I've just been with a maker of rack power strips and UPS units for datacenters. They want a rewireable NEMA L6-30 twist-lock plug, sold without cord, to end the supply cords of their equipment. They expect 200,000 a year at a middle price: it competes with ordinary industrial plugs, but mustn't feel cheap.

**Socket.** It mates with any L6-30R. The blades are 1.8 mm thick on a 25 mm circle. Facing them, the narrow line blade (8.3 mm) lies 140 degrees clockwise from ground and the wide one (10.5 mm) 260 degrees. Necks are 6.1 mm wide, hooks start 9 mm from the face, and 3 mm detent holes lie at 14 mm. Line blades stand out 20.5 mm and ground 24 mm, with an inward key on one edge. The lock turns about 10 degrees. Check these sizes against the toleranced NEMA WD 6 drawing before tooling.

**Duty.** 30 A continuous at 250 V, in rack air of up to 45 °C. UL 498 applies. The air is dusty but dry, so no protection against water is needed.

**Cord.** Round three-core cord from 8.5 to 18 mm. Cores are stranded copper, 14 to 10 AWG, up to 3.2 mm across the strands and 5.5 mm over the insulation. Terminals get tightened to 2 N m. A 133 N pull on the cord must neither unplug it nor reach the terminals.

**Handling.** Staff swap plugs by hand, without tools. Electricians rewire them in the rack with one screwdriver. No screw that they slacken may drop into the equipment, and they want to see that the copper is home before closing up.

**Room.** Sockets sit close together. Whatever cord is fitted, the plug must stay within a 60 mm circle about the socket's axis and reach no more than 80 mm back from its face. It hangs on the socket, so keep it under 150 g without cord.

# The design

**What the socket, cord and rack ask**

The socket fixes everything in front of the face. Behind it there are 80 mm of length and a 60 mm circle for three terminals, room to bend the cores, and a cord grip. The loads are a push and a twist by hand, a 133 N pull on the cord, and 2 N m on each terminal screw. Each line blade carries 30 A without a break.

**A front that carries the poles, a housing that slides off**

A body split lengthwise into two shells is the obvious alternative. Opening it frees the blades and the cord grip together, in a rack, and its seam runs through the grip. I choose a round front insert that holds all three blades, and a one-piece housing that slides back along the cord. Three screws on a 37 mm circle join them, and a key lets them meet one way only.

From the face back come 10 mm of insert, a 2 mm cover flange on the housing's ledge, and terminals whose core wells end at 33.8 mm. About 17 mm then remain for bending cores before the dust seal. The grip ends at 68.2 mm.

A die-cast zinc housing would be tougher. The tube of the shell is about 17 cm³, so zinc adds some 17 × 5.4 = 92 g to a plug of about 110 g and breaks the 150 g limit. It would also need grounding. Insert and housing are flame-retardant nylon. The housing is 48.5 mm across, with eight groups of nine grooves, 0.6 mm deep, for the twisting hand.

**Blades in one piece from contact to terminal**

A blade with a separate terminal adds a joint that can heat. Each of mine is one piece of 1.8 mm C260 brass: hooked head, neck, root, shoulder, waist and flat tail. The worst section is across the narrow blade's detent hole: (8.3 − 3) × 1.8 = 9.5 mm², or 3.2 A/mm². A line blade is 47 mm long, so it loses about 900 × 6.2e-8 × 0.047 / 1e-5 = 0.26 W.

The shoulders bear on the back of the insert's 3 mm face and take the pull. The tails are set 1.5 mm further out than the blades, which makes room for the clamps inside them. Ribs in the slots press 0.05 mm into the roots, and ribs in the cover press 0.1 mm into the tails, to stop the blades rattling. Whether so small a press outlasts moulding tolerance and creep is to be tested.

**Terminals for stranded copper**

A core looped under a screw head is cheapest. A 3.2 mm core round a 4.83 mm screw makes a loop 11.2 mm across, wider than a 9.5 mm head, and the strands spread. Instead the core goes in straight beside the screw, and a tapped steel plate draws it against the tail.

The screw pulls 2 / (0.2 × 0.00483) = about 2,070 N. The core lies 4.4 mm from the screw's axis and the plate's heel about 6.5 mm on the other side, so the core gets some 1,240 N. Half the thread's reaction acts about 1.5 mm out from the screw's axis, so the 3 mm plate sees (1,240 × 4.4 − 1,035 × 1.5) / 15.3 = about 255 MPa, against a yield of 355. A 2 mm plate would see about 575 MPa and bend.

A clear polycarbonate cover parts the poles and is meant to show the copper. Its 7 mm windows admit a screwdriver but hold back the 9.5 mm heads. Undoing a screw therefore drives its plate open, to 3.9 mm at the teeth, and neither comes out.

A leaflet in the box tells electricians to strip all cores 20 mm. Insulation under 3.8 mm passes the throat of the well, so on a core stripped 16 mm it would end up under the plate, and the joint could overheat. Thicker insulation stops sooner, so its copper goes no deeper.

**A grip from 8.5 to 18 mm**

A gland nut with a collet would have to shrink by 9.5 mm in diameter, or 30 mm in circumference, so it needs a set of inserts. A jaw drawn toward a fixed saddle by two screws covers more. It opens from 12 to 19.5 mm. On 18 mm cord squeezed by 1 mm, 9 mm of each screw sit in the saddle. Less 1.1 mm of lead-in and 0.5 mm of tip, that is 7.4 mm of full thread, against the usual two diameters, 7 mm. A jaw that shut to 10 mm would leave only about 5 mm, and a stripped thread lets a pull reach live terminals.

To reach 8.5 mm cord as well, the jaw would have to shut to 8 mm. On 18 mm cord, squeezed as above, that leaves only 5 mm of screw in the saddle, and a longer screw soon sticks out of the back of its boss. So a snap-in reducer, 5 mm thick, shifts the range to 7 to 14.5 mm. It stays in for cord under 14 mm and is pushed out for thicker cord. Just under 14 mm, though, the same sum leaves only 6.4 mm of full thread. The changeover must drop to 13 mm, which gives 7.4 mm again.

The saddle is part of the housing, so pull and twist on the cord pass into the housing and not into the cores. An EPDM diaphragm in front of the grip keeps dust out. It has a 7.5 mm hole and two rings that tear out for thicker cord.

**How a pull gets to the socket**

It runs through jaw, clamp screws and saddle (and the reducer on thin cord), housing, three assembly screws, insert, blade shoulders and hooks. Each assembly screw takes 133 / 3 = 44 N, which is 8 MPa in its 2.6 mm neck. That thin neck also makes the screw captive: the 3.5 mm thread is driven once through a 3.2 mm hole in a lip of the insert, and then can't fall out.

**Processes at 200,000 a year**

- Insert, housing, cover, jaw and reducer are injection moulded. The housing's grooves run along the draw, and one slide forms the saddle's groove, window and screw pilots. The long screw bosses are cored from both ends.
- The blades are blanked from strip, curved in a forming die and tumbled, which asks for one thickness and a waist between curve and flat.
- The clamp plates are blanked, coined, tapped, tumbled and zinc plated. Tapping follows coining, which would crush a thread.
- The seal is compression moulded, with no undercut.

**Bought parts**

These are three captive 3.5 × 18 and two 3.5 × 22 thread-forming screws, one 3 × 8 for the cover, and three brass 10-32 × 3/8 terminal screws, the ground's green. All have combination heads, so one screwdriver serves.

**Order of assembly**

1. Start each terminal screw through its blade's tail into a clamp plate.
2. Press the blades into the insert from behind.
3. Press on the cover and fit its screw.
4. Fit seal, reducer, jaw and clamp screws to the housing.
5. Line up the key, push the housing on and drive the assembly screws.

**Check against the brief**

- Socket fit: the blades follow the given sizes, and ground makes contact 3.5 mm early. Still to be checked against the toleranced WD 6 drawing before tooling.
- 30 A at 250 V in 45 °C air, and UL 498: to be tested.
- Cord of 8.5 to 18 mm: spanned, with 7 to 19.5 mm, but missed on full thread just under 14 mm until the reducer's changeover drops.
- Cores: the thickest fit. The terminals open 3.9 mm for 3.2 mm copper, and the wells are 6.2 mm wide for 5.5 mm insulation. The hold on 14 AWG, whose strands spread flat, is to be tested.
- Tightening to 2 N m: the clamp plates stay below yield; the bending of the 1.8 mm tails is to be worked out, and the brass screws are to be tested.
- Pull of 133 N: the path avoids the terminals; the hold on the jacket, and that of the hooks in the socket, are to be tested.
- Swap by hand: met; turn back and pull.
- One screwdriver: met. Copper in view: not shown. The 16 mm tail hides the core from outside, so the view from the side must be tried on a sample.
- No dropped screws: met for the terminal and assembly screws. Missed for the clamp screws, which still sit 6.5 mm in the saddle at full opening but come out if undone further. Before release they must be held in the jaw, and the jaw needs a catch on the saddle; both add cost.
- 60 mm circle: met. The jaw stands 25 mm from the axis on 18 mm cord, so 50 mm, and 53 mm fully open.
- 80 mm length: met, 68.2 mm.
- 150 g: about 110 g estimated, to be weighed.
- Dust: to be tested.
- Middle price: not costed. Twelve made pieces and nine screws are a lot for a plug, and must be costed before release. Whether it feels cheap is to be judged on samples.

Weak spots to mend before release: the reducer's changeover, the hold on the clamp screws, and the jaw's catch. A neck and lip like the assembly screws' could hold the clamp screws, but how their threads get past the jaw's lips, and how the jaw then goes on with them, has to be worked out. At full opening only 3 mm of the saddle's cheeks still stand beside the jaw, so the shape of the hook, how far it must spring and how to mould it have to be worked out. The model still lacks both the hold and the catch.

design.py (build123d, millimetres) builds the pieces and their assembly, and ends with product, the parts list, where each made piece names the folder of its shop programs. Its other words: bodies: what moves as one, the first standing still; joins: how the copies of a body hold; joints: a tree, each at 0 in the pose drawn; after: joints that move first; stops: copies that meet at the end of a range; couples: gears, screws, belts and cables; order: each copy with the way it comes from, and how far; show: about six seconds of the product at work; stands: false if it is held, hung or bolted down; mounted: what a wall, door or bench holds; comes_out: pulls right out; carries: the load of its use; yearly: how many are made in a year; spec: the ratings, loads, sizes and flows of such a product; tools: tool points with their payload.

FILE: design.py
"""Rewireable NEMA L6-30P locking plug: 30 A, 250 V, two poles and ground."""

from math import cos, radians, sin, sqrt, tan

from build123d import *


# The plug's own frame: the face is z = 0, the blades point to +z, the cord leaves toward -z.
DRAFT, FINE_DRAFT = 1, 0.6
PLAY, WALL, ROOT_R, LEAD_IN = 0.2, 1.8, 0.6, 0.5
ROOT_CRUSH, TAIL_CRUSH = 0.05, 0.1  # how far a blade presses into each rib that holds it

# Blades: NEMA WD 6 L6-30P, of 0.070 in strip; their arcs and lengths aren't checked against that standard's tolerances.
# Angles run anticlockwise, facing the blades.
BLADE_CIRCLE, BLADE_T = 25, 1.8
BLADE_IN, BLADE_OUT = (BLADE_CIRCLE - BLADE_T) / 2, (BLADE_CIRCLE + BLADE_T) / 2
POLES = 250, 110, 350  # ground G, narrow blade X, wide blade Y
GROUND_ARC, NARROW_ARC, WIDE_ARC, NECK_ARC = 46, 38, 48, 28
NARROW_NECK_AT = (NECK_ARC - NARROW_ARC) / 2  # one hook; the other blades have two
KEY_L, KEY_BEND, KEY_END = 1.5, 1.2, 90  # the ground's edge turns inward beside its neck
KEY_CENTRE = Vector(BLADE_IN - KEY_BEND, 0).rotate(Axis.Z, NECK_ARC / 2)
TIP_BEVEL, CORNER_R, DETENT_D = 0.4, 1, 3
LINE_LENGTH, GROUND_LENGTH, HOOK_Z, DETENT_Z = 20.5, 24, 9, 14  # ground makes first
SHOULDER_ARC, SHOULDER_Z, KEY_SHOULDER_L = 62, -6, 3  # the shoulders bear on the insert's back
WAIST_W, TAIL_W, TAIL_Z, TAIL_END, TAIL_HOLE = 6, 16, -10.5, -26.5, 5.2
JOGGLE = 1.5  # the waist sets the tail outward, to make room for the clamp plate
TAIL_IN, TAIL_OUT = BLADE_IN + JOGGLE, BLADE_OUT + JOGGLE

# Front insert
FACE_D, FACE_R, DISC_D = 44, 0.6, 8.8
NOTCH_D, NOTCH_FLARE, NOTCH_R = 7.2, 8, 0.8
SCREW_CIRCLE, SCREW_AT, SCREW_TURNS = 37, 60, (-48, -31, -26)
PANEL_IN, PANEL_OUT, PANEL_FROM, PANEL_TO, PANEL_R = 17.2, 21, -10, 40, 0.4
SLOT_ARC, SLOT_RIB_R = 2, 2  # a slot's arc over its blade's; the rib that bears on the blade's hollow side
RIB_Z = -1  # a slot's land and end ribs begin under the face
FACE_T, NOTCH_H, RECESS_H = 3, 3, 0.5
INSERT_H, SKIRT_T, BOSS_D, HUB_D = 10, 2.5, 7.5, 6.2
BACK_R = FACE_D / 2 - (INSERT_H - 2 * NOTCH_H) * tan(radians(FINE_DRAFT))
INDEX_AT, INDEX_W, INDEX_Z = 25, 3, -4  # the key that sets the insert one way in the housing

# Terminals: 10-32 UNF screws to UL 498, each for one stranded core of 14 to 10 AWG, stripped 20
TERMINAL_Z, WIRE_GAP, THROAT_D = -18.5, 4.2, 3.8
TERMINAL_D, TERMINAL_PITCH, TERMINAL_L, TERMINAL_HEAD_D, TERMINAL_HEAD_H = 4.83, 0.794, 9.5, 9.5, 3.4
PLATE_T, PLATE_W, PLATE_L, PLATE_R, PLATE_BEVEL = 3, 13.6, 15, 1.5, 1.6
HEEL_H, LIP_H, HEEL_W, TEETH, TOOTH_PITCH, TOOTH_H = 1.2, 0.6, 0.5, 6, 2, 0.3
CORNER_CUT = 3  # a cut corner of the plate and a gusset in its pocket keep the heel away from the core
CORE_AT = TAIL_IN - (WIRE_GAP - TOOTH_H) / 2, (TERMINAL_D + PLAY + THROAT_D) / 2  # the core lies beside the screw

# Terminal cover
FLANGE_D, COVER_T, COVER_HUB_D, COVER_HUB_X, SINK_D = 43.8, 2, 16, 2.5, 6.4
FORK_ARC, FORK_H, FORK_PLAY = 50, 2, 0.1
HOOD_D, HOOD_ROOM, WINDOW_D = 40.8, 3.1, 7
POCKET_PLAY, POCKET_LEAD, RIB_R, INNER_RIBS = 0.35, 2, 0.6, 15.2
PADS, PAD_W, PAD_H = 7, 1.4, 0.4
POCKET_END = TAIL_END + TAIL_CRUSH - PAD_H
COVER_END = POCKET_END - COVER_T
WELL_D, WELL_H, WELL_FLARE = 6.2, 5, 3  # a well takes insulation of 5.8

# Housing
HOUSING_D, BORE_D, RIM_BEVEL = 48.5, 44.5, 0.5
GROUPS, GROOVES, GROOVE_PITCH, GROOVE_W, GROOVE_H = 8, 9, 3.75, 1.5, 0.6
RIM_Z, BAND_L, BODY_D, REAR_Z, REAR_T, REAR_R = -1.5, 22, 46, -58, 2.5, 0.4
LEDGE_D, LEDGE_Z, FLOOR_Z = 42, -INSERT_H - COVER_T, REAR_Z + REAR_T
PILOT_H, BOSS_CORE_D, CORD_HOLE = 16, 4.8, 21

# Cord grip for cord of 8.3 to 18.3: it opens from 12 to 19.5, with the reducer (cord under 14) from 7 to 14.5
GRIP_D, GRIP_BEVEL, GRIP_SCREWS, GRIP_SHUT = 44, 2, 27, 12
JAW_X, JAW_W, JAW_H, JAW_TRAVEL, JAW_SETBACK, JAW_EAR, COUNTERBORE = -1.5, 37, 10, 7.5, 3, 8, 7
GRIP_Z = REAR_Z - PLAY - JAW_H / 2
SEAT_R, SEAT_BEVEL, SEAT_FLARE, POCKET_W, POCKET_H = 9.25, 0.6, 10, 17, (JAW_H - 3 * WALL) / 2
SADDLE_X, SADDLE_R, SADDLE_BOSS_W, SADDLE_CORE_L, CHEEK_X = -8.5, 13.5, 6.6, 10.5, 9
LATCH_W, LATCH_H = 9.4, 3  # the saddle's window for the reducer
CATCH_X = -sqrt(SADDLE_R**2 - (LATCH_W / 2) ** 2)
REDUCER_T, REDUCER_R, REDUCER_RIB_H, REDUCER_RIB_W = 5, 7, 1, 1.5
STEM_W, STEM_X, PRONG_T, PRONG_PLAY, BARB_H, BARB_LAND, BARB_L = 4, -17.5, 1, 0.1, 0.45, 0.3, 2

# Dust seal: its rim is stretched over a ring on the housing's floor, and squeezed by a fifth in the groove round it
SEAL_D, SEAL_RIM, SEAL_H, SEAL_T, SEAL_HOLE = 29, 2.2, 2.6, 0.9, 7.5
TEAR_RINGS, TEAR_W, TEAR_H = (10.5, 14), 0.8, 0.55  # torn out for cord from 11.5 and from 15
GLAND_D, GLAND_W, GLAND_H, GLAND_T, GLAND_GAP = 27, 1.7, 4, 1.4, (100, 135)

# Thread-forming screws for plastics
SCREW_D, SCREW_HEAD_D, SCREW_HEAD_H = 3.5, 6.5, 2.6
SCREW_PITCH, CLAMP_SCREW_L = 1.57, 22
SCREW_L, SCREW_THREAD, SCREW_NECK_D, KEEPER_D, KEEPER_T = 18, 7.5, 2.6, 3.2, 1.2  # a lip of the insert keeps each assembly screw by its neck
COVER_SCREW_D, COVER_SCREW_PITCH, COVER_SCREW_L, COVER_HEAD_D, COVER_HEAD_H = 3, 1.34, 8, 5.6, 2.2
PILOT, CLEARANCE = 0.8, 0.4  # a pilot's share of the diameter; what a through hole has over it

UP = (Align.CENTER, Align.CENTER, Align.MIN)
DOWN = (Align.CENTER, Align.CENTER, Align.MAX)
FROM_X = (Align.MIN, Align.CENTER)
TO_X = (Align.MAX, Align.CENTER)


def level(z):
    return Plane.XY.offset(z)


def lean(height, angle=DRAFT):
    return abs(height) * tan(radians(angle))


def walls(part):
    return part.faces() - part.faces().filter_by(Plane.XY)


def polar(radius, angle):
    return radius * cos(radians(angle)), radius * sin(radians(angle))


def sector(start, end, inner=BLADE_IN, outer=BLADE_OUT):
    with BuildSketch() as ring:
        with BuildLine():
            inside, outside = [ThreePointArc(*[polar(r, a) for a in (start, (start + end) / 2, end)]) for r in (inner, outer)]
            Line(inside @ 0, outside @ 0)
            Line(inside @ 1, outside @ 1)
        make_face()
    return ring.sketch


def line_section(arc, play=0):
    return sector(-arc / 2, arc / 2, BLADE_IN - play, BLADE_OUT + play)


def ground_section(arc, key_length, play=0):
    with BuildSketch() as section:
        add(sector(-arc / 2, NECK_ARC / 2, BLADE_IN - play, BLADE_OUT + play))
        with Locations(KEY_CENTRE):
            add(sector(NECK_ARC / 2, KEY_END, KEY_BEND - play, KEY_BEND + BLADE_T + play))
            with PolarLocations(KEY_BEND - play, 1, KEY_END):
                Rectangle(BLADE_T + 2 * play, key_length + play, align=Align.MIN)
    return section.sketch


def curved_blade(section, shoulder, length, neck_at=0):
    """From the tip: hooked head, neck, root that fills the slot, shoulder, waist and flat terminal tail."""
    with BuildPart() as part:
        neck = sector(neck_at - NECK_ARC / 2, neck_at + NECK_ARC / 2)
        for profile, start, end in (section, HOOK_Z, length), (neck, 0, HOOK_Z), (section, -FACE_T, 0), (shoulder, SHOULDER_Z, -FACE_T):
            with BuildSketch(level(start)):
                add(profile)
            extrude(amount=end - start)
        tip = part.edges().group_by(Axis.Z)[-1]
        chamfer(tip.filter_by(GeomType.CIRCLE), TIP_BEVEL)
        across = part.edges().filter_by(GeomType.LINE).filter_by(lambda e: round(e.length, 2) in (BLADE_T, BLADE_T - 2 * TIP_BEVEL))
        head_corners = across.filter_by(lambda e: e.center().Z > 0 and abs(e.center().Y) > WAIST_W / 2 + PLAY)
        fillet(head_corners, CORNER_R)
        with BuildSketch(level(SHOULDER_Z)):
            add(line_section(NECK_ARC))
        with BuildSketch(level(TAIL_Z)), Locations((TAIL_IN, 0)):
            Rectangle(BLADE_T, WAIST_W, align=FROM_X)
        loft(ruled=True)
        with BuildSketch(Plane.YZ.offset(TAIL_IN)), Locations((0, (TAIL_Z + TAIL_END) / 2)):
            RectangleRounded(TAIL_W, TAIL_Z - TAIL_END, CORNER_R)
        extrude(amount=BLADE_T)
        with BuildSketch(Plane.YZ):
            with Locations((0, DETENT_Z)):
                Circle(DETENT_D / 2)
            with Locations((0, TERMINAL_Z)):
                Circle(TAIL_HOLE / 2)
        extrude(amount=BLADE_CIRCLE, mode=Mode.SUBTRACT)
    return part.part


def make_narrow_blade():
    return curved_blade(line_section(NARROW_ARC), line_section(SHOULDER_ARC), LINE_LENGTH, NARROW_NECK_AT)


def make_wide_blade():
    return curved_blade(line_section(WIDE_ARC), line_section(SHOULDER_ARC), LINE_LENGTH)


def make_ground_blade():
    return curved_blade(ground_section(GROUND_ARC, KEY_L), ground_section(SHOULDER_ARC, KEY_SHOULDER_L), GROUND_LENGTH)


def notches(grow=0):
    """The three flared notches for the screw heads."""
    radius = NOTCH_D / 2 + grow
    with BuildSketch() as one:
        Circle(radius)
        with BuildLine():
            side = PolarLine(Vector(0, radius).rotate(Axis.Z, NOTCH_FLARE), NOTCH_D, NOTCH_FLARE)
            Polyline(side @ 1, ((side @ 1).X, -(side @ 1).Y), ((side @ 0).X, -(side @ 0).Y), side @ 0)
        make_face()
    with BuildSketch() as three, PolarLocations(SCREW_CIRCLE / 2, 3, SCREW_AT):
        add(one.sketch)
    return three.sketch


def keyway():
    """Room for the housing's key, in the insert's skirt and the cover's flange."""
    with BuildPart() as part:
        with BuildSketch(level(LEDGE_Z)), PolarLocations(LEDGE_D / 2 - PLAY, 1, INDEX_AT):
            Rectangle(INDEX_W, INDEX_W + 2 * PLAY, align=FROM_X)
        extrude(amount=INDEX_Z + PLAY - LEDGE_Z, taper=FINE_DRAFT)
    return part.part


def slot_ribs(arc, keyed):
    """What grips a blade's root: a land along its back, and a crush rib at each end"""
    off = SLOT_RIB_R - ROOT_CRUSH
    first, last = [Vector(BLADE_CIRCLE / 2, side * off).rotate(Axis.Z, side * arc / 2) for side in (-1, 1)]
    on_key = KEY_CENTRE + (-KEY_L / 2, KEY_BEND + BLADE_T + off)
    with BuildSketch() as ribs:
        add(sector(-arc / 2, (NECK_ARC if keyed else arc) / 2, BLADE_OUT - ROOT_CRUSH, BLADE_OUT + 2 * PLAY))
        with Locations(first, on_key if keyed else last):
            Circle(SLOT_RIB_R)
    return ribs.sketch


def make_insert():
    widest = FACE_D / 2 + lean(NOTCH_H, FINE_DRAFT)
    with BuildPart() as part:
        with BuildSketch() as face:
            Circle(FACE_D / 2)
            add(notches(), mode=Mode.SUBTRACT)
            fillet(face.vertices().filter_by(lambda v: Vector(v).length > FACE_D / 2 - PLAY), NOTCH_R)
        extrude(amount=-NOTCH_H)
        draft(walls(part), Plane.XY, FINE_DRAFT)
        fillet(part.edges().group_by(Axis.Z)[-1], FACE_R)
        with Locations(level(-NOTCH_H)):
            Cone(BACK_R, widest, INSERT_H - NOTCH_H, align=DOWN)
        with BuildSketch() as recesses:
            add(sector(PANEL_FROM, PANEL_TO, PANEL_IN, PANEL_OUT))
            fillet(recesses.vertices(), PANEL_R)
            Circle(DISC_D / 2)
        extrude(amount=-RECESS_H, mode=Mode.SUBTRACT)

        # One chamber for each pole, between ribs that tie the hub to the screw bosses
        with BuildPart(mode=Mode.SUBTRACT):
            with BuildSketch(level(-INSERT_H)):
                Circle(BACK_R - SKIRT_T)
                Circle(HUB_D / 2, mode=Mode.SUBTRACT)
                with PolarLocations(SCREW_CIRCLE / 2, 3, SCREW_AT):
                    Circle(BOSS_D / 2, mode=Mode.SUBTRACT)
                with PolarLocations(0, 3, SCREW_AT):
                    Rectangle(SCREW_CIRCLE / 2, WALL, align=FROM_X, mode=Mode.SUBTRACT)
            extrude(amount=INSERT_H - FACE_T, taper=FINE_DRAFT)
            with BuildSketch(level(-FACE_T)):
                add(notches(WALL))
            extrude(amount=FACE_T - NOTCH_H - SKIRT_T, mode=Mode.SUBTRACT)
        add(keyway(), mode=Mode.SUBTRACT)

        # Blade slots and their ribs
        slots = ground_section(GROUND_ARC + SLOT_ARC, KEY_L, PLAY), line_section(NARROW_ARC + SLOT_ARC, PLAY), line_section(WIDE_ARC + SLOT_ARC, PLAY)
        with BuildSketch():
            for at, slot, neck_at in zip(POLES, slots, (0, NARROW_NECK_AT, 0)):
                add(slot, rotation=at)
                with PolarLocations(BLADE_IN - SLOT_RIB_R + ROOT_CRUSH, 1, at + neck_at):
                    Circle(SLOT_RIB_R, mode=Mode.SUBTRACT)
        extrude(amount=-FACE_T, mode=Mode.SUBTRACT)
        with BuildSketch(level(RIB_Z)):
            for at, arc in zip(POLES, (GROUND_ARC, NARROW_ARC, WIDE_ARC)):
                add(slot_ribs(arc, keyed=at == POLES[0]), rotation=at)
        extrude(amount=-FACE_T - RIB_Z)

        # Screw holes: the assembly screws are driven through their lips once, and then stay
        with Locations(level(-NOTCH_H - KEEPER_T)), PolarLocations(SCREW_CIRCLE / 2, 3, SCREW_AT):
            Hole(KEEPER_D / 2)
            Cylinder((SCREW_D + CLEARANCE) / 2, INSERT_H, align=DOWN, mode=Mode.SUBTRACT)
        with Locations((0, 0, -INSERT_H)):
            Cylinder(PILOT * COVER_SCREW_D / 2, INSERT_H - FACE_T, align=UP, mode=Mode.SUBTRACT)
    return part.part


def pocket(grow):
    """Room for one terminal, from the axis outward: screw tip, clamp plate, blade tail. The open plate stops on its room's back."""
    back, bevel = TAIL_IN - WIRE_GAP - PLATE_T + PLAY, PLATE_BEVEL - PLAY
    side = [(TAIL_OUT - TERMINAL_L, TERMINAL_D / 2), (back, TERMINAL_D / 2), (back, PLATE_W / 2 - bevel), (back + bevel, PLATE_W / 2),
            (TAIL_IN, PLATE_W / 2), (TAIL_IN, TAIL_W / 2), (TAIL_OUT, TAIL_W / 2)]
    with BuildSketch() as plan:
        Polygon(*[(x, -y) for x, y in side], *reversed(side), align=None)
        offset(amount=grow, kind=Kind.INTERSECTION)
    return plan.sketch


def terminal_room():
    """The pocket, with its lead-in and the crush ribs and pads that hold the tail, and the gusset that keys the plate; beyond it, the screw head's room and window."""
    off, middle = RIB_R - TAIL_CRUSH, (TAIL_IN + TAIL_OUT) / 2
    with BuildPart() as part:
        with BuildSketch(level(-INSERT_H)):
            add(pocket(POCKET_PLAY))
        extrude(amount=POCKET_END + INSERT_H, taper=FINE_DRAFT)
        with BuildSketch(level(POCKET_END)):
            for side in -1, 1:
                with Locations((TAIL_IN - off, side * INNER_RIBS / 2), (middle, side * (TAIL_W / 2 + off)), (TAIL_OUT + off, side * PLATE_W / 2)):
                    Circle(RIB_R)
        extrude(amount=-POCKET_END - INSERT_H, taper=DRAFT, mode=Mode.SUBTRACT)
        with Locations((middle, 0, POCKET_END)), GridLocations(0, PADS, 1, 2):
            Box(PAD_W, PAD_W, PAD_H, align=UP, mode=Mode.SUBTRACT)
        with BuildSketch(Plane.YZ), Locations((-PLATE_W / 2 - POCKET_PLAY, POCKET_END)):
            RegularPolygon(CORNER_CUT + LEAD_IN, 4)
        extrude(amount=TAIL_IN - HEEL_H, mode=Mode.SUBTRACT)
        for z, grow in (-INSERT_H, POCKET_PLAY + LEAD_IN), (-INSERT_H - POCKET_LEAD, 0):
            with BuildSketch(level(z)):
                add(pocket(grow))
        loft(ruled=True)
        # The window is smaller than the head, so the screw stays, and drives its plate open when it is undone
        with BuildSketch(level(-INSERT_H)), Locations((TAIL_OUT, 0)):
            Rectangle(HOOD_ROOM, TERMINAL_HEAD_D + 2 * POCKET_PLAY, align=FROM_X)
        extrude(amount=TERMINAL_Z - TERMINAL_HEAD_D / 2 - POCKET_PLAY + INSERT_H, taper=FINE_DRAFT)
        with BuildPart():
            with BuildSketch(Plane.YZ.offset(TAIL_OUT)), Locations((0, TERMINAL_Z)):
                Circle(WINDOW_D / 2)
                Trapezoid(WINDOW_D + 2 * lean(TERMINAL_Z), -TERMINAL_Z, 90 - DRAFT, rotation=180, align=(Align.CENTER, Align.MAX))
            extrude(amount=HOOD_D / 2)
            Cylinder(HOOD_D / 2, -COVER_END, align=DOWN, mode=Mode.INTERSECT)
    return part.part


def tower():
    """The wall round one terminal, the hood over its screw, and the tube of its well."""
    with BuildPart() as part:
        with BuildSketch(level(-INSERT_H)):
            add(pocket(POCKET_PLAY))
            offset(amount=WALL)
        extrude(amount=COVER_END + INSERT_H, taper=FINE_DRAFT)
        with BuildSketch(level(-INSERT_H)) as hood:
            Circle(HOOD_D / 2)
            with Locations((TAIL_OUT, 0)):
                Rectangle(HOOD_D, TERMINAL_HEAD_D + 2 * POCKET_PLAY + 2 * COVER_T, align=FROM_X, mode=Mode.INTERSECT)
            fillet(hood.vertices(), COVER_T)
        extrude(amount=TERMINAL_Z - TERMINAL_HEAD_D / 2 - COVER_T + INSERT_H, taper=FINE_DRAFT)
        with BuildSketch(level(-INSERT_H)), Locations(CORE_AT):
            Circle(WELL_D / 2 + COVER_T)
        extrude(amount=COVER_END - WELL_H + INSERT_H, taper=FINE_DRAFT)
    return part.part


def cover_outside():
    """The cover with what opens to the rear: the sunk seat of its screw, and three wells.
    Each well takes a core's insulation and leads its strands past the terminal screw."""
    with BuildPart() as part:
        with BuildSketch(level(-INSERT_H)):
            Circle(FLANGE_D / 2)
        extrude(amount=-COVER_T)
        chamfer(part.edges().group_by(Axis.Z)[0], LEAD_IN)
        with BuildSketch(level(-INSERT_H)), Locations((COVER_HUB_X, 0)):
            Circle(COVER_HUB_D / 2)
        extrude(amount=COVER_END + INSERT_H, taper=FINE_DRAFT)
        for at in POLES:
            add(tower(), rotation=(0, 0, at))
            with Locations(Rot(Z=at) * Pos(*CORE_AT, COVER_END)):
                Cone(WELL_D / 2, THROAT_D / 2, COVER_T, align=UP, mode=Mode.SUBTRACT)
                Cone(WELL_D / 2 + lean(WELL_H, WELL_FLARE), WELL_D / 2, WELL_H, align=DOWN, mode=Mode.SUBTRACT)
        with BuildSketch(level(LEDGE_Z)):
            Circle(SINK_D / 2)
        extrude(amount=COVER_END - LEDGE_Z, taper=-FINE_DRAFT, mode=Mode.SUBTRACT)
    return part.part


def make_terminal_cover():
    fork_r = BACK_R - SKIRT_T - FORK_PLAY
    with BuildPart() as part:
        add(cover_outside())
        add(keyway(), mode=Mode.SUBTRACT)
        for at in POLES:
            add(terminal_room(), rotation=(0, 0, at), mode=Mode.SUBTRACT)
        # Three forks fit inside the insert's skirt and round its screw bosses, and set the cover's place and angle
        with BuildPart() as forks:
            with BuildSketch(level(-INSERT_H)):
                with PolarLocations(0, 3, SCREW_AT):
                    add(sector(-FORK_ARC / 2, FORK_ARC / 2, fork_r - WALL, fork_r))
                with PolarLocations(SCREW_CIRCLE / 2, 3, SCREW_AT):
                    Circle(BOSS_D / 2 + FORK_PLAY, mode=Mode.SUBTRACT)
            extrude(amount=FORK_H)
            chamfer(forks.edges().group_by(Axis.Z)[-1], LEAD_IN)
        with PolarLocations(SCREW_CIRCLE / 2, 3, SCREW_AT):
            Hole((SCREW_D + CLEARANCE) / 2)
        Hole((COVER_SCREW_D + CLEARANCE) / 2)
    return part.part

def make_clamp_plate():
    """A shallow trough whose serrated face, z = 0, presses the strands on the blade's tail.
    The plate rocks on its heel, which bears on the tail. The lip keeps the strands in, and is lower, so that it stays off the tail with the thinnest core."""
    half = PLATE_W / 2
    lip, heel = [[(half - HEEL_W - h, 0), (half - HEEL_W, -h), (half, -h), (half, PLATE_T - PLATE_BEVEL), (half - PLATE_BEVEL, PLATE_T)] for h in (LIP_H, HEEL_H)]
    with BuildPart() as part:
        with BuildSketch(Plane.YZ):
            Polygon(*lip, *[(-y, z) for y, z in reversed(heel)], align=None)
        extrude(amount=PLATE_L / 2, both=True)
        with BuildSketch(Plane.XZ), GridLocations(TOOTH_PITCH, 0, TEETH, 1):
            RegularPolygon(TOOTH_H, 4)
        extrude(amount=half - HEEL_W, both=True)
        with BuildSketch():
            RectangleRounded(PLATE_L, PLATE_W, PLATE_R)
            with Locations((-PLATE_L / 2, -half)):
                RegularPolygon(CORNER_CUT, 4, mode=Mode.SUBTRACT)
        extrude(amount=PLATE_T, both=True, mode=Mode.INTERSECT)
        Hole(TERMINAL_D / 2)
    return part.part

def grip_outline():
    """The bevelled round that jaw, saddle and cheeks share, about the clamp screws' level."""
    with BuildPart() as part:
        with BuildSketch(level(REAR_Z - GRIP_Z)):
            Circle(GRIP_D / 2)
        extrude(amount=-JAW_H - PLAY, taper=DRAFT)
        chamfer(part.edges().group_by(Axis.Z)[0], GRIP_BEVEL)
    return part.part


def saddle():
    """The housing's half of the cord grip: a ribbed seat between two screw bosses, and two cheeks that guide the jaw"""
    with BuildSketch() as hollows:  # the bay behind the seat, and a pocket outside each boss
        Circle(GRIP_D / 2 - WALL)
        Rectangle(2 * GRIP_D, GRIP_SCREWS)
        with Locations((JAW_X - WALL, 0)):
            Rectangle(GRIP_D, GRIP_D, align=TO_X, mode=Mode.INTERSECT)
        with GridLocations(0, GRIP_SCREWS, 1, 2):
            Rectangle(2 * GRIP_D, SADDLE_BOSS_W, mode=Mode.SUBTRACT)
        Circle(SADDLE_R, mode=Mode.SUBTRACT)
        fillet(hollows.vertices(), ROOT_R)
    with BuildPart() as part:
        with BuildSketch(level(REAR_Z - GRIP_Z)):
            with Locations((CHEEK_X, 0)):
                Rectangle(GRIP_D, GRIP_D + 2 * WALL, align=TO_X)
            with Locations((JAW_X, 0)):
                Rectangle(GRIP_D, JAW_W + 2 * PLAY, align=FROM_X, mode=Mode.SUBTRACT)
            with Locations((SADDLE_X + SEAT_R, 0)):
                Circle(SEAT_R, mode=Mode.SUBTRACT)
        extrude(amount=-JAW_H - PLAY, taper=FINE_DRAFT)
        add(grip_outline(), mode=Mode.INTERSECT)
        with BuildSketch(level(REAR_Z - GRIP_Z)):
            add(hollows.sketch)
        extrude(amount=-JAW_H - PLAY, taper=-FINE_DRAFT, mode=Mode.SUBTRACT)
        with BuildSketch(level(-LATCH_H / 2 - WALL)):
            Circle(CORD_HOLE / 2)
        extrude(amount=-JAW_H, taper=-SEAT_FLARE, mode=Mode.SUBTRACT)
    return Pos(Z=GRIP_Z) * part.part


def pilot_hole(depth):
    """For a thread-forming screw, with a lead-in."""
    mouth = PILOT * SCREW_D / 2 + lean(SCREW_THREAD / 2, FINE_DRAFT)
    with BuildPart() as part:
        Cone(mouth - lean(depth, FINE_DRAFT), mouth, depth, align=DOWN)
        Cone(PILOT * SCREW_D / 2 - PLAY, (SCREW_D + CLEARANCE) / 2, SCREW_PITCH, align=DOWN)
    return part.part


def saddle_holes():
    """What opens toward the jaw: the groove between the seat's two ribs, the reducer's window, and the screws' pilots with their lead-ins"""
    with BuildPart() as part:
        with BuildSketch(Plane.YZ.offset(-CORD_HOLE / 2)):
            Rectangle(CORD_HOLE, LATCH_H + PLAY)
        extrude(amount=CORD_HOLE / 2 + JAW_X, taper=-FINE_DRAFT)
        Cylinder(CORD_HOLE / 2, JAW_H, mode=Mode.INTERSECT)
        with BuildSketch(Plane.YZ.offset(-SADDLE_R - PLAY)):
            Rectangle(LATCH_W, LATCH_H)
        extrude(amount=SADDLE_R + PLAY + SADDLE_X, taper=-FINE_DRAFT)
        with Locations(Plane.YZ.offset(JAW_X)), GridLocations(GRIP_SCREWS, 0, 2, 1):
            add(pilot_hole(GRIP_D / 2 - WALL))
    return Pos(Z=GRIP_Z) * part.part


def housing_outside():
    """The housing before it is hollowed: ribbed band, body and saddle."""
    band_end, step = RIM_Z - BAND_L, (HOUSING_D - BODY_D) / 2
    with BuildPart() as groove:
        with BuildSketch(level(RIM_Z + GROOVE_H)):
            Polygon((-GROOVE_H, 0), (GROOVE_H, -GROOVE_W), (GROOVE_H, GROOVE_W), align=None)
        extrude(amount=BAND_L + 2 * step, dir=(-lean(1), 0, -1))
    with BuildPart() as part:
        with BuildSketch(Plane.XZ):
            Polygon((0, RIM_Z), (0, REAR_Z), (BODY_D / 2 - lean(REAR_Z - band_end), REAR_Z), (BODY_D / 2, band_end - step),
                    (HOUSING_D / 2 - lean(BAND_L), band_end), (HOUSING_D / 2, RIM_Z - RIM_BEVEL), (HOUSING_D / 2 - RIM_BEVEL, RIM_Z), align=None)
        revolve()
        fillet(part.edges().group_by(Axis.Z)[0], REAR_R)
        for group in range(GROUPS):
            first = SCREW_AT + group * 360 / GROUPS - (GROOVES - 1) / 2 * GROOVE_PITCH
            with PolarLocations(HOUSING_D / 2, GROOVES, first, GROOVES * GROOVE_PITCH):
                add(groove.part, mode=Mode.SUBTRACT)
        add(saddle())
        # The screw bosses are cored from the rear
        with BuildSketch(level(REAR_Z)), PolarLocations(SCREW_CIRCLE / 2, 3, SCREW_AT):
            Circle(BOSS_CORE_D / 2)
        extrude(amount=LEDGE_Z - PILOT_H - WALL - REAR_Z, taper=FINE_DRAFT, mode=Mode.SUBTRACT)
    return part.part


def cord_hole():
    """It ends on the saddle's first rib"""
    with BuildPart() as part:
        with BuildSketch(level(GRIP_Z + LATCH_H / 2 + WALL)):
            Circle(CORD_HOLE / 2)
        extrude(amount=JAW_H, taper=-DRAFT)
    return part.part


def gland():
    """Two rings on the housing's floor, with the groove for the seal's rim between them"""
    with BuildPart() as part:
        with BuildSketch(Plane.XZ) as rings:
            with Locations((GLAND_D / 2, FLOOR_Z)), GridLocations(GLAND_W + GLAND_T, 0, 2, 1):
                Trapezoid(GLAND_T, GLAND_H, 90 - FINE_DRAFT, align=(Align.CENTER, Align.MIN))
            fillet(rings.vertices().group_by(Axis.Y)[-1], LEAD_IN)
        revolve()
        with BuildSketch(level(FLOOR_Z)):  # the outer ring is open where the saddle's bosses are cored
            add(sector(*GLAND_GAP, GLAND_D / 2, GLAND_D))
            mirror(about=Plane.XZ)
        extrude(amount=JAW_H, taper=-DRAFT, mode=Mode.SUBTRACT)
    return part.part


def make_housing():
    with BuildPart() as key:
        with BuildSketch(level(LEDGE_Z)), PolarLocations((LEDGE_D + PLAY) / 2, 1, INDEX_AT):
            Rectangle(INDEX_W, INDEX_W, align=FROM_X)
        extrude(amount=INDEX_Z - LEDGE_Z, taper=FINE_DRAFT)
        chamfer(key.edges().group_by(Axis.Z)[-1], 2 * LEAD_IN)
    with BuildPart() as part:
        add(housing_outside())
        with BuildPart(mode=Mode.SUBTRACT):
            # Bore for the insert, ledge for the cover, key and screw bosses
            with BuildSketch(Plane.XZ) as room:
                Polygon((0, RIM_Z), (0, FLOOR_Z), (LEDGE_D / 2 - lean(FLOOR_Z - LEDGE_Z), FLOOR_Z), (LEDGE_D / 2, LEDGE_Z),
                        (BORE_D / 2 - lean(LEDGE_Z - RIM_Z, FINE_DRAFT), LEDGE_Z), (BORE_D / 2, RIM_Z - LEAD_IN), (BORE_D / 2 + PLAY, RIM_Z), align=None)
                fillet(room.vertices().group_by(Axis.Y)[0].sort_by(Axis.X)[-1], ROOT_R)
            revolve()
            add(key.part, mode=Mode.SUBTRACT)
            with BuildSketch(level(FLOOR_Z)), PolarLocations(SCREW_CIRCLE / 2 - BOSS_D / 2, 3, SCREW_AT):
                SlotOverall(2 * BOSS_D, BOSS_D, align=FROM_X)
            extrude(amount=LEDGE_Z - FLOOR_Z, taper=FINE_DRAFT, mode=Mode.SUBTRACT)
        add(gland())
        # The saddle's bosses are cored from inside
        with BuildSketch(level(GRIP_Z + SADDLE_BOSS_W / 2)), Locations((JAW_X - WALL, 0)), GridLocations(0, GRIP_SCREWS, 1, 2):
            SlotOverall(SADDLE_CORE_L, SADDLE_BOSS_W - 2 * COVER_T, align=TO_X)
        extrude(amount=JAW_H, taper=-FINE_DRAFT, mode=Mode.SUBTRACT)
        add([cord_hole(), saddle_holes()], mode=Mode.SUBTRACT)
        with Locations(level(LEDGE_Z)), PolarLocations(SCREW_CIRCLE / 2, 3, SCREW_AT):
            add(pilot_hole(PILOT_H), mode=Mode.SUBTRACT)
    return part.part


def cord_seat():
    """The jaw's. Its mouths are bevelled, so that a cord that is bent meets no sharp edge."""
    with BuildPart() as part:
        with Locations((SADDLE_X + GRIP_SHUT - SEAT_R, 0, JAW_H / 2 - SEAT_BEVEL)):
            Cylinder(SEAT_R, JAW_H / 2, align=DOWN)
            Cone(SEAT_R, SEAT_R + WALL, WALL, align=UP)
        mirror(about=Plane.XY)
    return part.part


def jaw_pockets():
    with BuildPart() as part:
        with BuildSketch(Plane.YZ.offset(JAW_X)), GridLocations(0, POCKET_H + WALL, 1, 2):
            RectangleRounded(POCKET_W, POCKET_H, ROOT_R)
        extrude(amount=GRIP_D / 2, taper=FINE_DRAFT)
        with Locations((-JAW_SETBACK, 0)):
            Cylinder(GRIP_D / 2 - REAR_T, JAW_H, mode=Mode.INTERSECT)
    return part.part


def make_cord_jaw():
    """Hollow toward the cord, which its three walls grip as ribs. Both screws pass it and draw it toward the saddle."""
    with BuildPart() as part:
        with BuildSketch(Plane.YZ.offset(JAW_X)):
            RectangleRounded(JAW_W, JAW_H, WALL)
        extrude(amount=GRIP_D / 2, taper=FINE_DRAFT)
        with Locations((-JAW_SETBACK, 0)):
            add(grip_outline(), mode=Mode.INTERSECT)
        add(cord_seat(), mode=Mode.SUBTRACT)
        add(jaw_pockets(), mode=Mode.SUBTRACT)
        for bore, length in (SCREW_D + CLEARANCE, -JAW_EAR), (COUNTERBORE, GRIP_D / 2):
            with BuildSketch(Plane.YZ.offset(JAW_X + JAW_EAR)), GridLocations(GRIP_SCREWS, 0, 2, 1):
                Circle(bore / 2)
            extrude(amount=length, taper=-FINE_DRAFT, mode=Mode.SUBTRACT)
    return part.part


def make_reducer():
    """A liner for thin cord. Its barbs slope both ways: they click through the saddle's window, and for thick cord a push on the stem frees them."""
    edge, root = LATCH_W / 2 - PRONG_PLAY, SADDLE_X + REDUCER_T / 2
    with BuildPart() as part:
        with BuildSketch():
            with Locations((SADDLE_X + SEAT_R, 0)):
                Circle(SEAT_R)
            with Locations((JAW_X - PLAY, 0)):
                Rectangle(JAW_W, JAW_W, align=TO_X, mode=Mode.INTERSECT)
        extrude(amount=JAW_H / 2 - PLAY, taper=FINE_DRAFT)
        with BuildSketch():
            Polygon((root, edge - PRONG_T), (root, edge), (CATCH_X, edge), (CATCH_X - BARB_H, edge + BARB_H), (CATCH_X - BARB_H - BARB_LAND, edge + BARB_H),
                    (CATCH_X - BARB_L, edge - PLAY), (CATCH_X - BARB_L, edge - PRONG_T), align=None)
            mirror(about=Plane.XZ)
            with Locations((STEM_X, 0)):
                RectangleRounded(root - STEM_X, STEM_W, ROOT_R, align=FROM_X)
        extrude(amount=LATCH_H / 2 - PRONG_PLAY)
        with Locations((SADDLE_X + REDUCER_T + REDUCER_R, 0, REDUCER_RIB_W / 2)):
            Hole(REDUCER_R)
            Cone(REDUCER_R + REDUCER_RIB_H, REDUCER_R + REDUCER_RIB_H + lean(JAW_H), JAW_H, align=UP, mode=Mode.SUBTRACT)
        mirror(about=Plane.XY)
    return part.part


def make_dust_seal():
    """A diaphragm with two tear-out rings, so that no cord stretches its hole by more than half, and a rim that is pushed into the gland."""
    with BuildPart() as part:
        with BuildSketch(Plane.XZ) as section:
            with Locations((SEAL_D / 2, SEAL_T)):
                Rectangle(SEAL_RIM, SEAL_H + SEAL_T, align=Align.MAX)
            chamfer(section.vertices().group_by(Axis.Y)[0], LEAD_IN)
            with Locations((SEAL_HOLE / 2, 0)):
                Rectangle((SEAL_D - SEAL_HOLE) / 2, SEAL_T, align=Align.MIN)
            with Locations(*[(ring / 2, 0) for ring in TEAR_RINGS]):
                Polygon((-TEAR_W / 2, 0), (TEAR_W / 2, 0), (0, TEAR_H), align=None, mode=Mode.SUBTRACT)
        revolve()
    return part.part


def pan_screw(d, length, head_d, head_h):
    """A pan head with a slot and a cross recess; it bears on z = 0."""
    with BuildPart() as part:
        with BuildSketch(Plane.XZ):
            with BuildLine():
                Polyline((0, head_h), (0, -length), (0.4 * d, -length), (d / 2, 0.15 * d - length), (d / 2, 0), (head_d / 2, 0), (head_d / 2, 0.4 * head_h))
                EllipticalCenterArc((0, 0.4 * head_h), head_d / 2, 0.6 * head_h, arc_size=90)
            make_face()
        revolve()
        with Locations((0, 0, head_h)):
            Box(head_d * 1.1, head_d / 6, 0.5 * head_h, align=DOWN, mode=Mode.SUBTRACT)
        with BuildPart(mode=Mode.SUBTRACT):
            with BuildSketch(level(head_h)):
                RegularPolygon(0.3 * head_d, 4)
                with PolarLocations(0, 2, angular_range=180):
                    Rectangle(head_d, head_d / 6)
            extrude(amount=-head_h)
            with Locations((0, 0, head_h)):
                Cone(0.08 * head_d, 0.37 * head_d, 0.85 * head_h, align=DOWN, mode=Mode.INTERSECT)
    return part.part


def make_assembly_screw():
    """A captive screw: plain and thin between head and thread."""
    with BuildPart() as part:
        add(pan_screw(SCREW_D, SCREW_L, SCREW_HEAD_D, SCREW_HEAD_H))
        with BuildSketch():
            Circle(SCREW_D)
            Circle(SCREW_NECK_D / 2, mode=Mode.SUBTRACT)
        extrude(amount=SCREW_THREAD - SCREW_L, mode=Mode.SUBTRACT)
    return part.part


def make_clamp_screw():
    return pan_screw(SCREW_D, CLAMP_SCREW_L, SCREW_HEAD_D, SCREW_HEAD_H)


def make_cover_screw():
    return pan_screw(COVER_SCREW_D, COVER_SCREW_L, COVER_HEAD_D, COVER_HEAD_H)


def make_terminal_screw():
    return pan_screw(TERMINAL_D, TERMINAL_L, TERMINAL_HEAD_D, TERMINAL_HEAD_H)


def axis(place, way=1):
    return {"at": list(place.position), "axis": along(place, way)}


def along(place, way=1):
    return list(way * place.z_axis.direction)


def threaded(name, d, pitch, length, material="steel", finish="nickel", neck=0):
    return {"bought": name, "material": material, "finish": finish, "threads": [{"male": True, "d": d, "pitch": pitch, "from": [0, 0, -neck], "to": [0, 0, -length]}]}


def undo(turn):
    return {f"undo {i}": turn for i in (1, 2, 3)}


def open_grip(share):
    return {"slacken 1": share * CLAMP_TURN, "slacken 2": share * CLAMP_TURN, "jaw": share * JAW_TRAVEL}


POSE = Location((0, 0, HOUSING_D / 2), (90, 0, 0))
FRONT, BACK = along(POSE), along(POSE, -1)
GROUND, NARROW, WIDE = POLE_PLACES = [POSE * Rot(Z=at) for at in POLES]
TERMINAL_SCREWS = [pole * Location((TAIL_OUT, 0, TERMINAL_Z), (0, 90, 0)) for pole in POLE_PLACES]
PLATES = [pole * Location((TAIL_IN - HEEL_H, 0, TERMINAL_Z), (0, -90, 0)) for pole in POLE_PLACES]
FACE_SCREWS = [POSE * place * Location((0, 0, -NOTCH_H), turn) for place, turn in zip(PolarLocations(SCREW_CIRCLE / 2, 3, SCREW_AT), SCREW_TURNS)]
GRIP = POSE * Pos(Z=GRIP_Z)
CLAMP_SCREWS = [GRIP * Location((JAW_X + JAW_EAR, side * GRIP_SCREWS / 2, 0), (0, 90, 0)) for side in (1, -1)]
ACROSS = along(CLAMP_SCREWS[0])

# Travels
HOUSING_TRAVEL = 36
PLATE_TRAVEL = WIRE_GAP - HEEL_H
TERMINAL_TURN = 360 * PLATE_TRAVEL / TERMINAL_PITCH
CLAMP_TURN = 360 * JAW_TRAVEL / SCREW_PITCH
CLAMP_OUT = 360 * (CLAMP_SCREW_L - JAW_EAR) / SCREW_PITCH
FACE_TURN = 360 * (SCREW_L - SCREW_THREAD - KEEPER_T) / SCREW_PITCH
FACE_OUT = FACE_TURN + 360 * HOUSING_TRAVEL / SCREW_PITCH

BLADES = ["Ground blade-1", "Narrow blade-1", "Wide blade-1"]
TERMINALS = list(zip("GXY", BLADES, ["Ground screw-1", "Terminal screw-1", "Terminal screw-2"], [f"Clamp plate-{i}" for i in (1, 2, 3)], TERMINAL_SCREWS))
WIRE_SCREW = threaded("brass machine screw 10-32 x 3/8, combination pan head", TERMINAL_D, TERMINAL_PITCH, TERMINAL_L, "brass", "brass")

if __name__ == "__main__":
    assembly_screw, clamp_screw, terminal_screw, plate = make_assembly_screw(), make_clamp_screw(), make_terminal_screw(), make_clamp_plate()
    assembly = Compound(children=[
        POSE * make_housing(),  # Housing-1
        POSE * make_insert(),  # Insert-1
        GROUND * make_ground_blade(),  # Ground blade-1
        NARROW * make_narrow_blade(),  # Narrow blade-1
        WIDE * make_wide_blade(),  # Wide blade-1
        *[place * assembly_screw for place in FACE_SCREWS],  # Assembly screw
        POSE * make_terminal_cover(),  # Terminal cover-1
        POSE * Location((0, 0, LEDGE_Z), (180, 0, 0)) * make_cover_screw(),  # Cover screw-1
        TERMINAL_SCREWS[0] * terminal_screw,  # Ground screw-1
        *[place * terminal_screw for place in TERMINAL_SCREWS[1:]],  # Terminal screw
        *[place * plate for place in PLATES],  # Clamp plate
        GRIP * make_cord_jaw(),  # Cord jaw-1
        GRIP * make_reducer(),  # Reducer-1
        *[place * clamp_screw for place in CLAMP_SCREWS],  # Clamp screw
        POSE * Pos(Z=FLOOR_Z + GLAND_H) * make_dust_seal(),  # Dust seal-1
    ])

product = {
    "name": "NEMA L6-30P locking plug",
    "yearly": 200000,
    "pieces": {
        "Housing": {"folder": "housing", "material": "PA6 V0", "finish": "black plastic"},
        "Insert": {"folder": "insert", "material": "PA6 V0", "finish": "#8e8f8d plastic"},
        "Ground blade": {"folder": "ground_blade", "material": "brass C260", "finish": "brass"},
        "Narrow blade": {"folder": "narrow_blade", "material": "brass C260", "finish": "brass"},
        "Wide blade": {"folder": "wide_blade", "material": "brass C260", "finish": "brass"},
        "Terminal cover": {"folder": "terminal_cover", "material": "PC V0", "finish": "clear"},
        "Clamp plate": {"folder": "clamp_plate", "material": "structural steel S355", "finish": "zinc steel",
                        "threads": [{"male": False, "d": TERMINAL_D, "pitch": TERMINAL_PITCH, "from": [0, 0, 0], "to": [0, 0, PLATE_T]}]},
        "Cord jaw": {"folder": "cord_jaw", "material": "PA6 V0", "finish": "#8e8f8d plastic"},
        "Reducer": {"folder": "reducer", "material": "PA6 V0", "finish": "black plastic"},
        "Dust seal": {"folder": "dust_seal", "material": "rubber EPDM", "finish": "black rubber"},
        "Assembly screw": threaded("captive thread-forming screw for plastics 3.5 x 18, combination pan head", SCREW_D, -SCREW_PITCH, SCREW_L, neck=SCREW_L - SCREW_THREAD),
        "Clamp screw": threaded("thread-forming screw for plastics 3.5 x 22, combination pan head", SCREW_D, -SCREW_PITCH, CLAMP_SCREW_L),
        "Cover screw": threaded("thread-forming screw for plastics 3 x 8, combination pan head", COVER_SCREW_D, -COVER_SCREW_PITCH, COVER_SCREW_L),
        "Terminal screw": WIRE_SCREW,
        "Ground screw": {**WIRE_SCREW, "finish": "green paint"},
    },
    "bodies": {
        "front": ["Insert-1", "Terminal cover-1", "Cover screw-1", *BLADES],
        "housing": ["Housing-1", "Dust seal-1", "Reducer-1"],
        **{f"assembly screw {i}": [f"Assembly screw-{i}"] for i in (1, 2, 3)},
        **{f"screw {pole}": [screw] for pole, _, screw, _, _ in TERMINALS},
        **{f"plate {pole}": [plate] for pole, _, _, plate, _ in TERMINALS},
        "jaw": ["Cord jaw-1"],
        **{f"clamp screw {i}": [f"Clamp screw-{i}"] for i in (1, 2)},
    },
    "joins": [["Dust seal-1", "Housing-1", "press"], ["Reducer-1", "Housing-1", "snap"], *[[blade, seat, "press"] for blade in BLADES for seat in ("Insert-1", "Terminal cover-1")]],
    "joints": [
        *[{"name": f"undo {i}", "type": "screw", "on": "housing", "moves": f"assembly screw {i}", **axis(place), "pitch": SCREW_PITCH, "range": [0, FACE_OUT], "comes_out": True}
          for i, place in enumerate(FACE_SCREWS, 1)],
        {"name": "housing", "type": "slide", "on": "front", "moves": "housing", **axis(POSE, -1), "range": [0, HOUSING_TRAVEL], "comes_out": True, "after": undo(FACE_OUT)},
        *[{"name": f"tighten {pole}", "type": "hinge", "on": "front", "moves": f"screw {pole}", **axis(place, -1),
           "range": [-TERMINAL_TURN, 0], "after": {"housing": HOUSING_TRAVEL, **undo(FACE_OUT)}} for pole, *_, place in TERMINALS],
        *[{"name": f"plate {pole}", "type": "slide", "on": "front", "moves": f"plate {pole}", **axis(place), "range": [-PLATE_TRAVEL, 0]} for pole, *_, place in TERMINALS],
        {"name": "jaw", "type": "slide", "on": "housing", "moves": "jaw", **axis(CLAMP_SCREWS[0]), "range": [0, JAW_TRAVEL], "after": {"slacken 1": CLAMP_TURN, "slacken 2": CLAMP_TURN}},
        *[{"name": f"slacken {i}", "type": "screw", "on": "housing", "moves": f"clamp screw {i}", **axis(place), "pitch": SCREW_PITCH, "range": [0, CLAMP_OUT], "comes_out": True}
          for i, place in enumerate(CLAMP_SCREWS, 1)],
    ],
    "couples": [{"follows": f"plate {pole}", "drive": f"tighten {pole}", "ratio": TERMINAL_PITCH / 360, "between": [plate, screw]} for pole, _, screw, plate, _ in TERMINALS],
    "stops": [{"joint": f"plate {pole}", "at": at, "between": [plate, stop]}
              for pole, blade, _, plate, _ in TERMINALS for at, stop in ((0, blade), (-PLATE_TRAVEL, "Terminal cover-1"))],
    "order": [
        {"put": ["Insert-1"]},
        *[step for pole, blade, screw, plate, place in TERMINALS for step in (
            {"group": f"pole {pole}", "steps": [{"put": [blade]}, {"put": [plate], "from": along(place, -1), "travel": 10}, {"put": [screw], "from": along(place), "travel": 12}]},
            {"put": [f"@pole {pole}"], "from": BACK, "travel": 40})],
        {"put": ["Terminal cover-1"], "from": BACK, "travel": 20},
        {"put": ["Cover screw-1"], "from": BACK, "travel": 30},
        {"group": "rear", "steps": [
            {"put": ["Housing-1"]},
            {"put": ["Dust seal-1"], "from": FRONT, "travel": 60},
            {"put": ["Reducer-1"], "from": ACROSS, "travel": 45},
            {"put": ["Cord jaw-1"], "from": ACROSS, "travel": 30},
            {"put": ["Clamp screw-1", "Clamp screw-2"], "from": ACROSS, "travel": 40}]},
        {"put": ["@rear"], "from": BACK, "travel": HOUSING_TRAVEL},
        {"put": [f"Assembly screw-{i}" for i in (1, 2, 3)], "from": FRONT, "travel": 50},
    ],

    # Wiring: open the grip, slide the housing back, open and tighten the terminals, close the housing, tighten the grip
    "show": [
        {"move": {**open_grip(1), **undo(FACE_TURN)}, "seconds": 1.2},
        {"move": {"housing": HOUSING_TRAVEL, **undo(FACE_OUT)}, "seconds": 1},
        *[{"move": {f"tighten {pole}": turn for pole in "GXY"}, "seconds": 0.8} for turn in (-TERMINAL_TURN, 0)],
        {"move": {"housing": 0, **undo(FACE_TURN)}, "seconds": 1},
        {"move": undo(0), "seconds": 0.8},
        {"move": open_grip(0), "seconds": 1},
    ],
    "stands": False,
    "mounted": BLADES,
    "carries": [{"on": ["Cord jaw-1", "Reducer-1"], "newtons": 133, "way": BACK}],

    "spec": {
        "volts": 250, "watts": 7500, "amps": dict.fromkeys(BLADES, 30),
        "live": {copy: 250 for _, *copies, _ in TERMINALS[1:] for copy in copies},
        "size": [HOUSING_D, GROUND_LENGTH - GRIP_Z + JAW_H / 2, HOUSING_D], "grams": 110,
        "work": [{"drive": f"tighten {pole}", "by": "hand", "out": f"plate {pole}", "travel": PLATE_TRAVEL, "newtons": 2000} for pole in "GXY"],  # the hand holds a screwdriver
        "loads": [{"joint": f"tighten {pole}", "newton_metres": 2} for pole in "GXY"],
        "mates": [["Insert-1", "NEMA L6-30P"]],
        "swap": {"pull": BACK, "grip": "Housing-1", "tools": False},  # the whole plug is first turned anticlockwise
    },
}
